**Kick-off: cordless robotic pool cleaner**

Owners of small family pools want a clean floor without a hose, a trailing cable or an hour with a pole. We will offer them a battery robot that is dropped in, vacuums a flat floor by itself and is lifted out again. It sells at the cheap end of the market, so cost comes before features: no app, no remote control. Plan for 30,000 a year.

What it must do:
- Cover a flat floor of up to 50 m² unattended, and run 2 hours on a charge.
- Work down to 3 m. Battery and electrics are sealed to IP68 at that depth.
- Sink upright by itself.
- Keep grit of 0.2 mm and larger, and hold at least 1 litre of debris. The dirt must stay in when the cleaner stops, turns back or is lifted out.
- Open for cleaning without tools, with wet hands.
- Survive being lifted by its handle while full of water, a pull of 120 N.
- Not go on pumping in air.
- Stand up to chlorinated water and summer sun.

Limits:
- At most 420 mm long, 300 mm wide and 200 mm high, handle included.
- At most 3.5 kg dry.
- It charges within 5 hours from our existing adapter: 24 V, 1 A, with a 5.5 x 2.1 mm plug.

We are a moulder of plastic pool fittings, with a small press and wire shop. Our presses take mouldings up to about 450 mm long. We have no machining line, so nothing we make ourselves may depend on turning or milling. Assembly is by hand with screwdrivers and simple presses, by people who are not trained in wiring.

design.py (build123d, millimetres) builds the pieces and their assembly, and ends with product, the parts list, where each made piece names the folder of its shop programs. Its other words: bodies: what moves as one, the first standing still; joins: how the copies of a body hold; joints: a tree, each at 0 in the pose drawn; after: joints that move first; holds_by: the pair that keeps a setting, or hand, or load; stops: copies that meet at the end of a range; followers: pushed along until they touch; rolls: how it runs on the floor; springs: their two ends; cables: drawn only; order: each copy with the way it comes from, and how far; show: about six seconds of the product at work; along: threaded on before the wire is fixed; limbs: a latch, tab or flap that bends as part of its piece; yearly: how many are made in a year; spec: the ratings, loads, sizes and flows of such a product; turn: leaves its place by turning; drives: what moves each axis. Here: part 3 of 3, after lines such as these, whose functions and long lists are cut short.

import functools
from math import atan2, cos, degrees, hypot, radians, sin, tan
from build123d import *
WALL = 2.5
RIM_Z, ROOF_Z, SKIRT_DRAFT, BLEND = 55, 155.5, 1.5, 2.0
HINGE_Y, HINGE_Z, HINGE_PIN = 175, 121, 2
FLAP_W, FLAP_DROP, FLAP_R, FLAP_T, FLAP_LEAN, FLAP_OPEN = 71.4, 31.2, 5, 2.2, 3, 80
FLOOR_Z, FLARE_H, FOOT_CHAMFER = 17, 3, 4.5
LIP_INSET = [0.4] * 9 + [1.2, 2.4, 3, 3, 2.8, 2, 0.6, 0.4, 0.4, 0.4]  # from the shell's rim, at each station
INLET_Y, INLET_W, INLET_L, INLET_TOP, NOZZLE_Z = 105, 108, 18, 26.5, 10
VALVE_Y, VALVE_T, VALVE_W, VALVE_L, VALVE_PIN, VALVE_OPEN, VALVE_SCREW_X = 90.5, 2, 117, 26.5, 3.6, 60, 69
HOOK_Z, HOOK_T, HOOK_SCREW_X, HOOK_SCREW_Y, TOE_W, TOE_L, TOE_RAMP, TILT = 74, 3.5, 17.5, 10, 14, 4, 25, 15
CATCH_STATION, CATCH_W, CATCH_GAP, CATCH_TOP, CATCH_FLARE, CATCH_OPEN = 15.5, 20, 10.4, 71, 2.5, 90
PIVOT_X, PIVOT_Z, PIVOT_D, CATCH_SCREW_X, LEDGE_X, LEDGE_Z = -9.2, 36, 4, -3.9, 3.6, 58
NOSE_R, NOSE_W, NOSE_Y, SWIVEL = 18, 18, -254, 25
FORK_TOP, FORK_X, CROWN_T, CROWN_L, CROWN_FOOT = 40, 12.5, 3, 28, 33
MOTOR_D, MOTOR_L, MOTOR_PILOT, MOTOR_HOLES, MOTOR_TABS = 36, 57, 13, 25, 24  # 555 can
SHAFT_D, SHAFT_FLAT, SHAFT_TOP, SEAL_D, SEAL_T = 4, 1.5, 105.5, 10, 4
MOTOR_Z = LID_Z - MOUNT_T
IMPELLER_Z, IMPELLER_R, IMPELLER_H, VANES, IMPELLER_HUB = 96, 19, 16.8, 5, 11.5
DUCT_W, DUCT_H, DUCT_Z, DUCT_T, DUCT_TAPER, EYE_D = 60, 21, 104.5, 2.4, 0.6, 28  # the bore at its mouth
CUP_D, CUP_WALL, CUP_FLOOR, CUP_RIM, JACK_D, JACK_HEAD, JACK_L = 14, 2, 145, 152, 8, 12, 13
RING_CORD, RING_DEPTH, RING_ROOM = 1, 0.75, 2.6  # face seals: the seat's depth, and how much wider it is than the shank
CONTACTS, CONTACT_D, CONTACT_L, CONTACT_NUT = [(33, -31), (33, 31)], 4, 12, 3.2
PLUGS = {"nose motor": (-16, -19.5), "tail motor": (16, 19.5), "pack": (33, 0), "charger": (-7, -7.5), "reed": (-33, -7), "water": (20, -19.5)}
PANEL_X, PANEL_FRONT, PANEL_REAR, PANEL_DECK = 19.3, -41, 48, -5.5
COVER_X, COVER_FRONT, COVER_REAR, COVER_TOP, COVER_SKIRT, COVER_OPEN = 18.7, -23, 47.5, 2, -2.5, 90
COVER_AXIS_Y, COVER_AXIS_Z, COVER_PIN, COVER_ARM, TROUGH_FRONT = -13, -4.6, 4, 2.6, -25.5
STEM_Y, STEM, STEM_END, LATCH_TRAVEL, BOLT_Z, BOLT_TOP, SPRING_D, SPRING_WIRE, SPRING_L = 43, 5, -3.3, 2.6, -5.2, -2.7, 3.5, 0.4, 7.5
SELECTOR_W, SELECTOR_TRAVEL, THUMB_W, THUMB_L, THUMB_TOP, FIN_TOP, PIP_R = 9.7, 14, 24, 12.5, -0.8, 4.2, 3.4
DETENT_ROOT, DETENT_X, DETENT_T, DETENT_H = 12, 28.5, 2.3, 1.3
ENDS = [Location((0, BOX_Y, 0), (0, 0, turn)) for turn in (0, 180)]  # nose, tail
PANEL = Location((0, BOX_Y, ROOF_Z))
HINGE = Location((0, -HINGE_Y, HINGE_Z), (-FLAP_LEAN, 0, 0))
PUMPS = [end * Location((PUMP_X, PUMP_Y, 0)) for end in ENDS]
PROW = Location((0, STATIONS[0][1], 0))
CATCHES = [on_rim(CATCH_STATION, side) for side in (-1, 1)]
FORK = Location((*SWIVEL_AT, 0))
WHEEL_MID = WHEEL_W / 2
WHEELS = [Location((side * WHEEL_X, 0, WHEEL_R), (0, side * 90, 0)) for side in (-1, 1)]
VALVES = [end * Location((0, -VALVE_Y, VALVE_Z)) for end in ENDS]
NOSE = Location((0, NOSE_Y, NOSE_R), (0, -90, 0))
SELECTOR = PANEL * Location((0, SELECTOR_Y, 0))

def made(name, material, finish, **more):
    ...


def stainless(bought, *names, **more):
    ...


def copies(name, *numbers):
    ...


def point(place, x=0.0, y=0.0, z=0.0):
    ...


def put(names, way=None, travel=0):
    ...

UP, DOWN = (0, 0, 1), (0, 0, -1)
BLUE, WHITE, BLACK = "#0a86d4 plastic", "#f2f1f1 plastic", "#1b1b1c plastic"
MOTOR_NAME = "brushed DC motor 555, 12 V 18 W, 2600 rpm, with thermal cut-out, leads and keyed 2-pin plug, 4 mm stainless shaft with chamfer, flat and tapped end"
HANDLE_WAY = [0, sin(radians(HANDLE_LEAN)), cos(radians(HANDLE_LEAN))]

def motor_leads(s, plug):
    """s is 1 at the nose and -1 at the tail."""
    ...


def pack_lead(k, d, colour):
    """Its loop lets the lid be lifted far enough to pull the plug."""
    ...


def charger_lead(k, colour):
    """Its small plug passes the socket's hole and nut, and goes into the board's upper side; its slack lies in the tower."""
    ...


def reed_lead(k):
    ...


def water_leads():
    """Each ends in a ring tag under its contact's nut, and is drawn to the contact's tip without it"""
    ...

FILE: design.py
def end_steps(n):
    """The steps that differ only by their end or side: n is 1 at the nose and 2 at the tail, and for the wheels 1 at -x and 2 at +x."""
    pair = (2 * n - 1, 2 * n)
    return [{"group": f"duct {n}", "steps": [put(f"Duct-{n}"), put(f"Outlet flap-{n}", [0, 2 * n - 3, 0], 20), put(f"Flap pin-{n}", [1, 0, 0], 80)]},
            {"group": f"motor {n}", "steps": [put([f"Motor-{n}", f"Motor rotor-{n}"]), put(f"Motor plate-{n}", UP, 35), put(copies("Motor screw", *pair), UP, 12)]},
            {"group": f"wheel {n}", "steps": [put(f"Wheel-{n}"), put(f"Tyre-{n}", [2 * n - 3, 0, 0], 40)]}]  # the tyre is moulded on, not pushed on


def fit_duct(n):
    return [{"put": [f"@duct {n}"], "path": [[0, 16 * (3 - 2 * n), 0], [0, 0, -90]]}, put(copies("Duct screw", 2 * n - 1, 2 * n), DOWN, 45)]


def catch_hinge(n):
    return {"at": point(CATCHES[n - 1], PIVOT_X, 0, PIVOT_Z), "axis": [round(v, 4) for v in CATCHES[n - 1].y_axis.direction]}


def fit_wheel(n):
    way = [2 * n - 3, 0, 0]
    return [put(f"@wheel {n}", way, 45), put(f"Wheel pin-{n}", way, 60), put(f"Wheel clip-{n}", DOWN, 50), put(f"Hub cap-{n}", way, 30)]


FOUR = (1, 2, 3, 4)
product = {
    "name": "Cordless robotic pool cleaner",
    "yearly": 30000,
    "pieces": {
        **made("Shell", "ASA", WHITE), **made("Tray", "ASA", "#30373f plastic"), **made("Handle", "ASA", BLUE),
        **made("Nose hook", "ASA", BLACK), **made("Catch", "acetal (POM)", BLACK), **made("Wheel", "PP", BLACK), **made("Tyre", "TPE", "black rubber"), **made("Hub cap", "ASA", BLUE),
        **made("Wheel pin", "stainless steel 316", "stainless steel"), **made("Fork", "PP-GF30", BLACK), **made("Nose wheel", "PP", BLACK),
        **made("Nose axle", "stainless steel 316", "stainless steel"), **made("Swivel pin", "stainless steel 316", "stainless steel"), **made("Flap pin", "stainless steel 316", "stainless steel"),
        **made("Inlet flap", "acetal (POM)", BLACK), **made("Brush", "TPE", BLUE), **made("Drain flap", "silicone", "black rubber"),
        **made("Sinking weight", "stainless steel 316", "stainless steel"),
        **made("Filter frame", "PP", WHITE), **made("Filter mesh", "fabric", "white fabric"), **made("Drain mesh", "fabric", "white fabric"),
        **made("Duct", "ABS", "#30373f plastic"), **made("Outlet flap", "ASA", BLUE), **made("Impeller", "PP-GF30", BLACK),
        **made("Box", "PC-ABS V0", "grey plastic"), **made("Lid", "PC-ABS V0", "grey plastic"), **made("Box seal", "silicone", "#c8502a rubber"),
        **made("Motor plate", "galvanised steel DX51D", "zinc steel"), **made("Board", "FR4", "green"), **made("Battery pad", "foam", "black foam"),
        **made("Light pipe", "PC", "clear"), **made("Battery shoe", "PC-ABS V0", "grey plastic"),
        **made("Surround", "ASA", BLACK), **made("Selector", "acetal (POM)", BLUE), **made("Cover", "ASA", BLACK), **made("Port seal", "silicone", "black rubber"),
        **made("Latch", "acetal (POM)", "#f5650f plastic"), **made("Latch bolt", "acetal (POM)", BLACK), **made("Latch spring", "stainless steel 304", "stainless steel"),
        **stainless("TAPPING 2.9x9.5", "Duct screw", "Plate screw", "Board screw", "Surround screw"),
        **stainless("TAPPING 2.9x13", "Lid screw", "Hook screw"), **stainless("TAPPING 3.5x13", "Handle screw", "Unit screw"), **stainless("TAPPING 2.2x6.5", "Latch screw"),
        **stainless("flange-head tapping screw 2.9 x 8, A4", "Inlet screw", "Drain screw", "Weight screw", "Fork screw", "Catch screw", grams=1.1,
                    threads=[{"male": True, "d": 2.9, "pitch": -1.1, "from": [0, 0, 0], "to": [0, 0, -8]}]),
        **stainless("ISO7045 M3x5", "Motor screw"), **stainless("ISO7045 M2x6", "Impeller screw"), **stainless("DIN6799 7", "Wheel clip", "Nose clip"),
        **stainless("ISO4035 M8x1", "Socket nut"), **stainless(f"ISO7045 M{CONTACT_D}x{CONTACT_L}", "Water contact"), **stainless(f"ISO4032 M{CONTACT_D}", "Contact nut"),
        **{name: {"bought": f"ORING {bore}x{RING_CORD}", "material": "rubber EPDM", "finish": "black rubber"} for name, bore in (("Contact seal", CONTACT_D), ("Socket seal", JACK_D))},
        "Motor": {"bought": MOTOR_NAME, "material": "steel", "finish": "zinc steel", "grams": 205,  # the armature is counted with the can
                  "threads": [{"male": False, "d": 3, "pitch": 0.5, "from": [side * MOTOR_HOLES / 2, 0, 0], "to": [side * MOTOR_HOLES / 2, 0, -5]} for side in (-1, 1)]},

        "Motor rotor": {"bought": MOTOR_NAME, "material": "stainless steel 316", "finish": "stainless steel", "grams": 7,
                        "threads": [{"male": False, "d": 2, "pitch": 0.4, "from": [0, 0, SHAFT_TOP - MOTOR_Z], "to": [0, 0, SHAFT_TOP - MOTOR_Z - 6]}]},
        "Shaft seal": {"bought": "rotary shaft seal 4 x 10 x 4, double lip, greased", "material": "rubber NBR", "finish": "black rubber", "grams": 0.6},
        "Battery": {"bought": "lithium-ion battery pack 3S2P 18650, 11.1 V 5000 mAh, with protection board and thermistor", "finish": "#2a62b8 plastic", "grams": 295},
        "Desiccant": {"bought": "silica gel sachet 5 g", "material": "paper", "finish": "white paper", "grams": 5},
        "Charging socket": {"bought": "sealed DC socket 5.5 x 2.1, IP68 unmated, 30 V 3 A, M8 x 1, with lead and JST ZH plug", "material": "PA6", "finish": BLACK, "grams": 4,
                            "threads": [{"male": True, "d": JACK_D, "pitch": 1, "from": [0, 0, 0], "to": [0, 0, -8]}]},
        "Reed switch": {"bought": "reed switch, cylindrical 5 x 25, normally open, 100 V 0.5 A", "material": "PA6", "finish": BLACK, "grams": 2},
        "Magnet": {"bought": "samarium-cobalt disc magnet 5 x 4", "finish": "chrome", "grams": 0.7},
    },
    "bodies": {
        "frame": ["Tray-1"],
        "right wheel": ["Wheel-1", "Tyre-1", "Hub cap-1"], "left wheel": ["Wheel-2", "Tyre-2", "Hub cap-2"],
        "fork": ["Fork-1", "Swivel pin-1", "Nose axle-1", "Nose clip-1"], "nose wheel": ["Nose wheel-1"], "catch 1": ["Catch-1"], "catch 2": ["Catch-2"],
        "nose impeller": ["Motor rotor-1", "Impeller-1", "Impeller screw-1"], "tail impeller": ["Motor rotor-2", "Impeller-2", "Impeller screw-2"],
        "nose flap": ["Outlet flap-1"], "tail flap": ["Outlet flap-2"], "front inlet": ["Inlet flap-1"], "rear inlet": ["Inlet flap-2"],
        "selector": ["Selector-1", "Magnet-1"], "cover": ["Cover-1"], "latch": ["Latch-1", "Latch bolt-1", "Latch screw-1"],
    },
    "joins": [
        *[join for n in (1, 2) for join in ([f"Tyre-{n}", f"Wheel-{n}", "overmould"], [f"Hub cap-{n}", f"Wheel-{n}", "snap"], [f"Brush-{n}", "Tray-1", "press"],
                                            [f"Shaft seal-{n}", "Lid-1", "press"], [f"Drain mesh-{n}", "Tray-1", "glue"],
                                            [f"Battery pad-{n}", "Box-1", "glue"], [f"Battery pad-{n + 2}", "Battery shoe-1", "glue"])],
        *[[f"Impeller screw-{n}", f"Motor rotor-{n}", "glue"] for n in (1, 2)], *[[f"Motor screw-{n}", f"Motor-{(n + 1) // 2}", "glue"] for n in FOUR],  # thread locker
        ["Fork-1", "Swivel pin-1", "overmould"], ["Filter frame-1", "Filter mesh-1", "weld"], ["Light pipe-1", "Lid-1", "weld"], ["Battery shoe-1", "Lid-1", "press"],
        ["Port seal-1", "Lid-1", "press"], ["Port seal-1", "Surround-1", "snap"], ["Reed switch-1", "Lid-1", "glue"],
        ["Desiccant-1", "Box-1", "glue"],  # adhesive tape
    ],
    "joints": [
        *[{"name": name, "type": "hinge", "on": "frame", "moves": name, "at": point(place, z=WHEEL_MID), "axis": [1, 0, 0]} for name, place in zip(("right wheel", "left wheel"), WHEELS)],
        {"name": "swivel", "type": "hinge", "on": "frame", "moves": "fork", "at": point(FORK, z=FORK_TOP), "axis": DOWN, "range": [0, SWIVEL], "holds_by": "load"},
        *[{"name": f"catch {n}", "type": "hinge", "on": "frame", "moves": f"catch {n}", **catch_hinge(n), "range": [0, CATCH_OPEN], "holds_by": [f"Catch-{n}", "Shell-1"]} for n in (1, 2)],
        {"name": "nose wheel", "type": "hinge", "on": "fork", "moves": "nose wheel", "at": point(NOSE), "axis": [1, 0, 0]},
        *[{"name": name, "type": "hinge", "on": "frame", "moves": name, "at": point(pump, z=IMPELLER_Z), "axis": UP} for name, pump in zip(("nose impeller", "tail impeller"), PUMPS)],
        *[{"name": name, "type": "hinge", "on": "frame", "moves": name, "at": point(end * HINGE), "axis": [way, 0, 0], "range": [0, FLAP_OPEN], "holds_by": "load"}
          for name, end, way in zip(("nose flap", "tail flap"), ENDS, (-1, 1))],
        *[{"name": name, "type": "hinge", "on": "frame", "moves": name, "at": point(place), "axis": [way, 0, 0], "range": [0, VALVE_OPEN], "holds_by": "load"}
          for name, place, way in zip(("front inlet", "rear inlet"), VALVES, (-1, 1))],
        {"name": "selector", "type": "slide", "on": "frame", "moves": "selector", "at": point(SELECTOR, z=COVER_AXIS_Z), "axis": [1, 0, 0], "range": [0, SELECTOR_TRAVEL],
         "holds_by": ["Selector-1", "Surround-1"]},
        {"name": "cover", "type": "hinge", "on": "frame", "moves": "cover", "at": point(PANEL, 0, COVER_AXIS_Y, COVER_AXIS_Z), "axis": [1, 0, 0], "range": [0, COVER_OPEN],
         "after": {"latch": LATCH_TRAVEL}, "holds_by": "hand"},
        {"name": "latch", "type": "slide", "on": "cover", "moves": "latch", "at": point(PANEL, 0, STEM_Y), "axis": [0, -1, 0], "range": [0, LATCH_TRAVEL]},
    ],
    "stops": [
        *[{"joint": "swivel", "at": angle, "between": ["Fork-1", "Tray-1"]} for angle in (0, SWIVEL)],
        *[{"joint": f"catch {n}", "at": angle, "between": [f"Catch-{n}", "Tray-1"]} for n in (1, 2) for angle in (0, CATCH_OPEN)],
        *[{"joint": name, "at": angle, "between": [f"Outlet flap-{n}", f"Duct-{n}"]} for n, name in enumerate(("nose flap", "tail flap"), 1) for angle in (0, FLAP_OPEN)],
        *[{"joint": name, "at": angle, "between": [f"Inlet flap-{n}", "Tray-1"]} for n, name in enumerate(("front inlet", "rear inlet"), 1) for angle in (0, VALVE_OPEN)],
        *[{"joint": "selector", "at": x, "between": ["Selector-1", "Surround-1"]} for x in (0, SELECTOR_TRAVEL)],
        *[{"joint": "cover", "at": angle, "between": ["Cover-1", "Surround-1"]} for angle in (0, COVER_OPEN)],
        *[{"joint": "latch", "at": y, "between": ["Latch-1", "Cover-1"]} for y in (0, LATCH_TRAVEL)],
    ],
    "limbs": [{"name": "detent", "of": "Selector-1", "box": [[DETENT_ROOT + 1, SELECTOR_W / 2 - DETENT_T - 0.8, PANEL_DECK], [DETENT_X + 2, SELECTOR_W / 2 + DETENT_H + 0.2, -WALL]],
               "at": point(SELECTOR, DETENT_ROOT + 1, (SELECTOR_W - DETENT_T) / 2, COVER_AXIS_Z), "axis": DOWN, "range": [-1, 4.8]},
              *[{"name": f"catch plate {n}", "of": f"Catch-{n}", "box": [[-1, -CATCH_W, PIVOT_Z + 3], [12, CATCH_W, CATCH_TOP + 1]],
                 "at": point(CATCHES[n - 1], LEDGE_X + 0.2 + WALL / 2, 0, PIVOT_Z + 3), "axis": catch_hinge(n)["axis"], "range": [0, 6]} for n in (1, 2)]],
    "followers": [{"joint": "detent", "between": ["detent", "Surround-1"], "toward": -1},
                  *[{"joint": f"catch plate {n}", "between": [f"catch plate {n}", "Shell-1"], "toward": -1} for n in (1, 2)]],
    "springs": [{"copy": "Latch spring-1", "from": ["latch", point(PANEL, 0, STEM_Y - STEM / 2, -0.2)], "to": ["cover", point(PANEL, 0, STEM_Y - STEM / 2 - SPRING_L, -0.2)]}],
    "rolls": {"along": [0, -1, 0], "wheels": [["right wheel", "Tyre-1"], ["left wheel", "Tyre-2"], ["nose wheel", "Nose wheel-1"]]},
    "drives": [{"joint": name, "by": [f"Motor-{n}", f"Motor rotor-{n}"], "rated": 0.045, "peak": 0.09, "speed": 15600, "brake": False}
               for n, name in enumerate(("nose impeller", "tail impeller"), 1)],
    # Rails: +BATT, 11.1 V from the pack through a 4 A fuse; VSW, the same behind the main switch Q3, 1.6 A in use (one pump at a time) and 3 A at a soft start;
    # +3V3, 20 mA from VSW; VCHG, 24 V 1 A from the adapter at the socket, from which the charger U4 gives 12.55 V 1.47 A. The pumps stay off while it is there.
    # Nose motor: Q1, plug J2. Tail motor: Q2, plug J3. Each has a resettable 2 A fuse against a stall. Pack and thermistor: J1. Socket: J4. Water contacts: J6.
    # The wall sensor U3 is on the board. The reed switch (J5) is the stop: at OFF it opens Q3, which cuts both motors and the controller off the pack.
    # Each lead ends in a keyed plug, and only the two motors' plugs are alike; they are drawn on to their pads
    "cables": [*motor_leads(1, PLUGS["nose motor"]), *motor_leads(-1, PLUGS["tail motor"]),
               pack_lead(-1, 1.6, "red"), pack_lead(0, 1, "white"), pack_lead(1, 1.6, "black"),
               charger_lead(-1, "red"), charger_lead(1, "black"), reed_lead(-1), reed_lead(1), *water_leads()],
    "order": [
        *end_steps(1), *end_steps(2),
        {"group": "box", "steps": [put("Box-1"), put(copies("Battery pad", 1, 2), UP, 70), put("Battery-1", UP, 70), put("Desiccant-1", UP, 70), put("Box seal-1", UP, 10)]},
        {"group": "shoe", "steps": [put("Battery shoe-1"), put(copies("Battery pad", 3, 4), DOWN, 8)]},
        {"group": "power unit", "steps": [
            put("Lid-1"), put(copies("Contact seal", 1, 2), UP, 5), put(copies("Water contact", 1, 2), UP, 15), put(copies("Contact nut", 1, 2), DOWN, 15),
            put("Socket seal-1", UP, 12), put("Charging socket-1", UP, 25), put("Socket nut-1", DOWN, 90), put("Light pipe-1", UP, 80), put("Reed switch-1", DOWN, 90),
            put("@motor 1", DOWN, 45), put("@motor 2", DOWN, 45), put(copies("Plate screw", *FOUR), DOWN, 15),
            put(copies("Shaft seal", 1, 2), UP, 20),  # after the motors, which are centred by then, and over a sleeve that covers the flat
            put("Board-1", DOWN, 60), put(copies("Board screw", *FOUR), DOWN, 15), put("@shoe", DOWN, 50),
            put("@box", DOWN, 70), put(copies("Lid screw", *range(1, 13)), UP, 18),
            put(copies("Impeller", 1, 2), UP, 20), put(copies("Impeller screw", 1, 2), UP, 15)]},
        {"group": "cover", "steps": [put("Cover-1"), put("Latch-1", UP, 10), put("Latch spring-1", DOWN, 8),
                                     put("Latch bolt-1", DOWN, 8), put("Latch screw-1", DOWN, 10)]},
        {"group": "selector", "steps": [put("Selector-1"), put("Magnet-1", UP, 8)]},
        {"group": "panel", "steps": [put("Surround-1"), put("Port seal-1", UP, 12), put("@selector", UP, 12), put("@cover", UP, 15)]},
        {"group": "top", "steps": [
            put("Shell-1"), put("Nose hook-1", DOWN, 30), put(copies("Hook screw", 1, 2), DOWN, 25), put("Handle-1", HANDLE_WAY, 40), put(copies("Handle screw", *FOUR), [-v for v in HANDLE_WAY], 18),
            put("@panel", DOWN, 120), put(copies("Surround screw", *FOUR), DOWN, 15), *fit_duct(1), *fit_duct(2),
            put("@power unit", DOWN, 110), put(copies("Unit screw", *FOUR), DOWN, 60)]},
        {"group": "castor", "steps": [put("Fork-1"), put("Swivel pin-1", UP, 15), put("Nose wheel-1", DOWN, 30), put("Nose axle-1", [-1, 0, 0], 35), put("Nose clip-1", DOWN, 15)]},  # the pin is moulded in
        {"group": "filter", "steps": [put("Filter frame-1"), put("Filter mesh-1", DOWN, 10)]},
        put("Tray-1"), put(copies("Sinking weight", 1, 2), UP, 110), put(copies("Weight screw", *FOUR), UP, 12),
        put(copies("Inlet flap", 1, 2), UP, 110), put(copies("Inlet screw", *FOUR), UP, 12),
        put(copies("Drain mesh", 1, 2), UP, 110), put(copies("Drain flap", 1, 2), DOWN, 10), put(copies("Drain screw", 1, 2), DOWN, 12), put(copies("Brush", 1, 2), DOWN, 10),
        put("@castor", DOWN, 85), put("Fork screw-1", DOWN, 45), *fit_wheel(1), *fit_wheel(2), put("@filter", UP, 80),
        {**put("@top", UP, 130), "turn": {"at": point(PROW, 0, LIP_INSET[0], RIM_Z), "axis": [1, 0, 0], "angle": TILT}},
        *[{**put(f"Catch-{n}", DOWN, 15), "turn": {**catch_hinge(n), "angle": 60}} for n in (1, 2)], put(copies("Catch screw", 1, 2), DOWN, 12),
    ],
    "show": [
        {"move": {"selector": SELECTOR_TRAVEL, "latch": LATCH_TRAVEL}, "seconds": 0.3}, {"move": {"cover": 70, "catch 1": CATCH_OPEN, "catch 2": CATCH_OPEN}, "seconds": 0.5},
        {"move": {"cover": 0, "catch 1": 0, "catch 2": 0}, "seconds": 0.5}, {"move": {"selector": 0, "latch": 0}, "seconds": 0.3},
        {"move": {"tail impeller": 720, "tail flap": 70, "front inlet": 50, "rear inlet": 50, "swivel": SWIVEL}, "seconds": 0.6},
        {"move": {"tail impeller": 3600, "roll": 300}, "seconds": 1.8, "steady": True},
        {"move": {"tail flap": 0, "nose flap": 70, "nose impeller": 720, "swivel": 0}, "seconds": 0.7},
        {"move": {"nose impeller": 3600, "roll": 0}, "seconds": 1.8, "steady": True},
        {"move": {"nose flap": 0, "front inlet": 0, "rear inlet": 0}, "seconds": 0.6},
    ],
    "spec": {
        "size": [270, 370, 180], "grams": 3000, "volts": 11.1, "watts": 18, "ip": 68, "run_hours": 2,
        "loads": [{"on": "Handle-1", "newtons": 120, "way": UP},  # lifted out full of water
                  {"in": "Box-1", "bar": 0.3}],  # the leak test; at 3 m the same pressure acts from outside
        "flows": [{"of": "water", "bar": 0.05, "in": point(end, 0, -INLET_Y, FLOOR_Z + 3), "out": point(end, 0, -HINGE_Y, DUCT_Z), "bore": 8,
                   "open": {inlet: VALVE_OPEN, outlet: FLAP_OPEN}}
                  for end, inlet, outlet in zip(ENDS, ("front inlet", "rear inlet"), ("nose flap", "tail flap"))],
    },
}
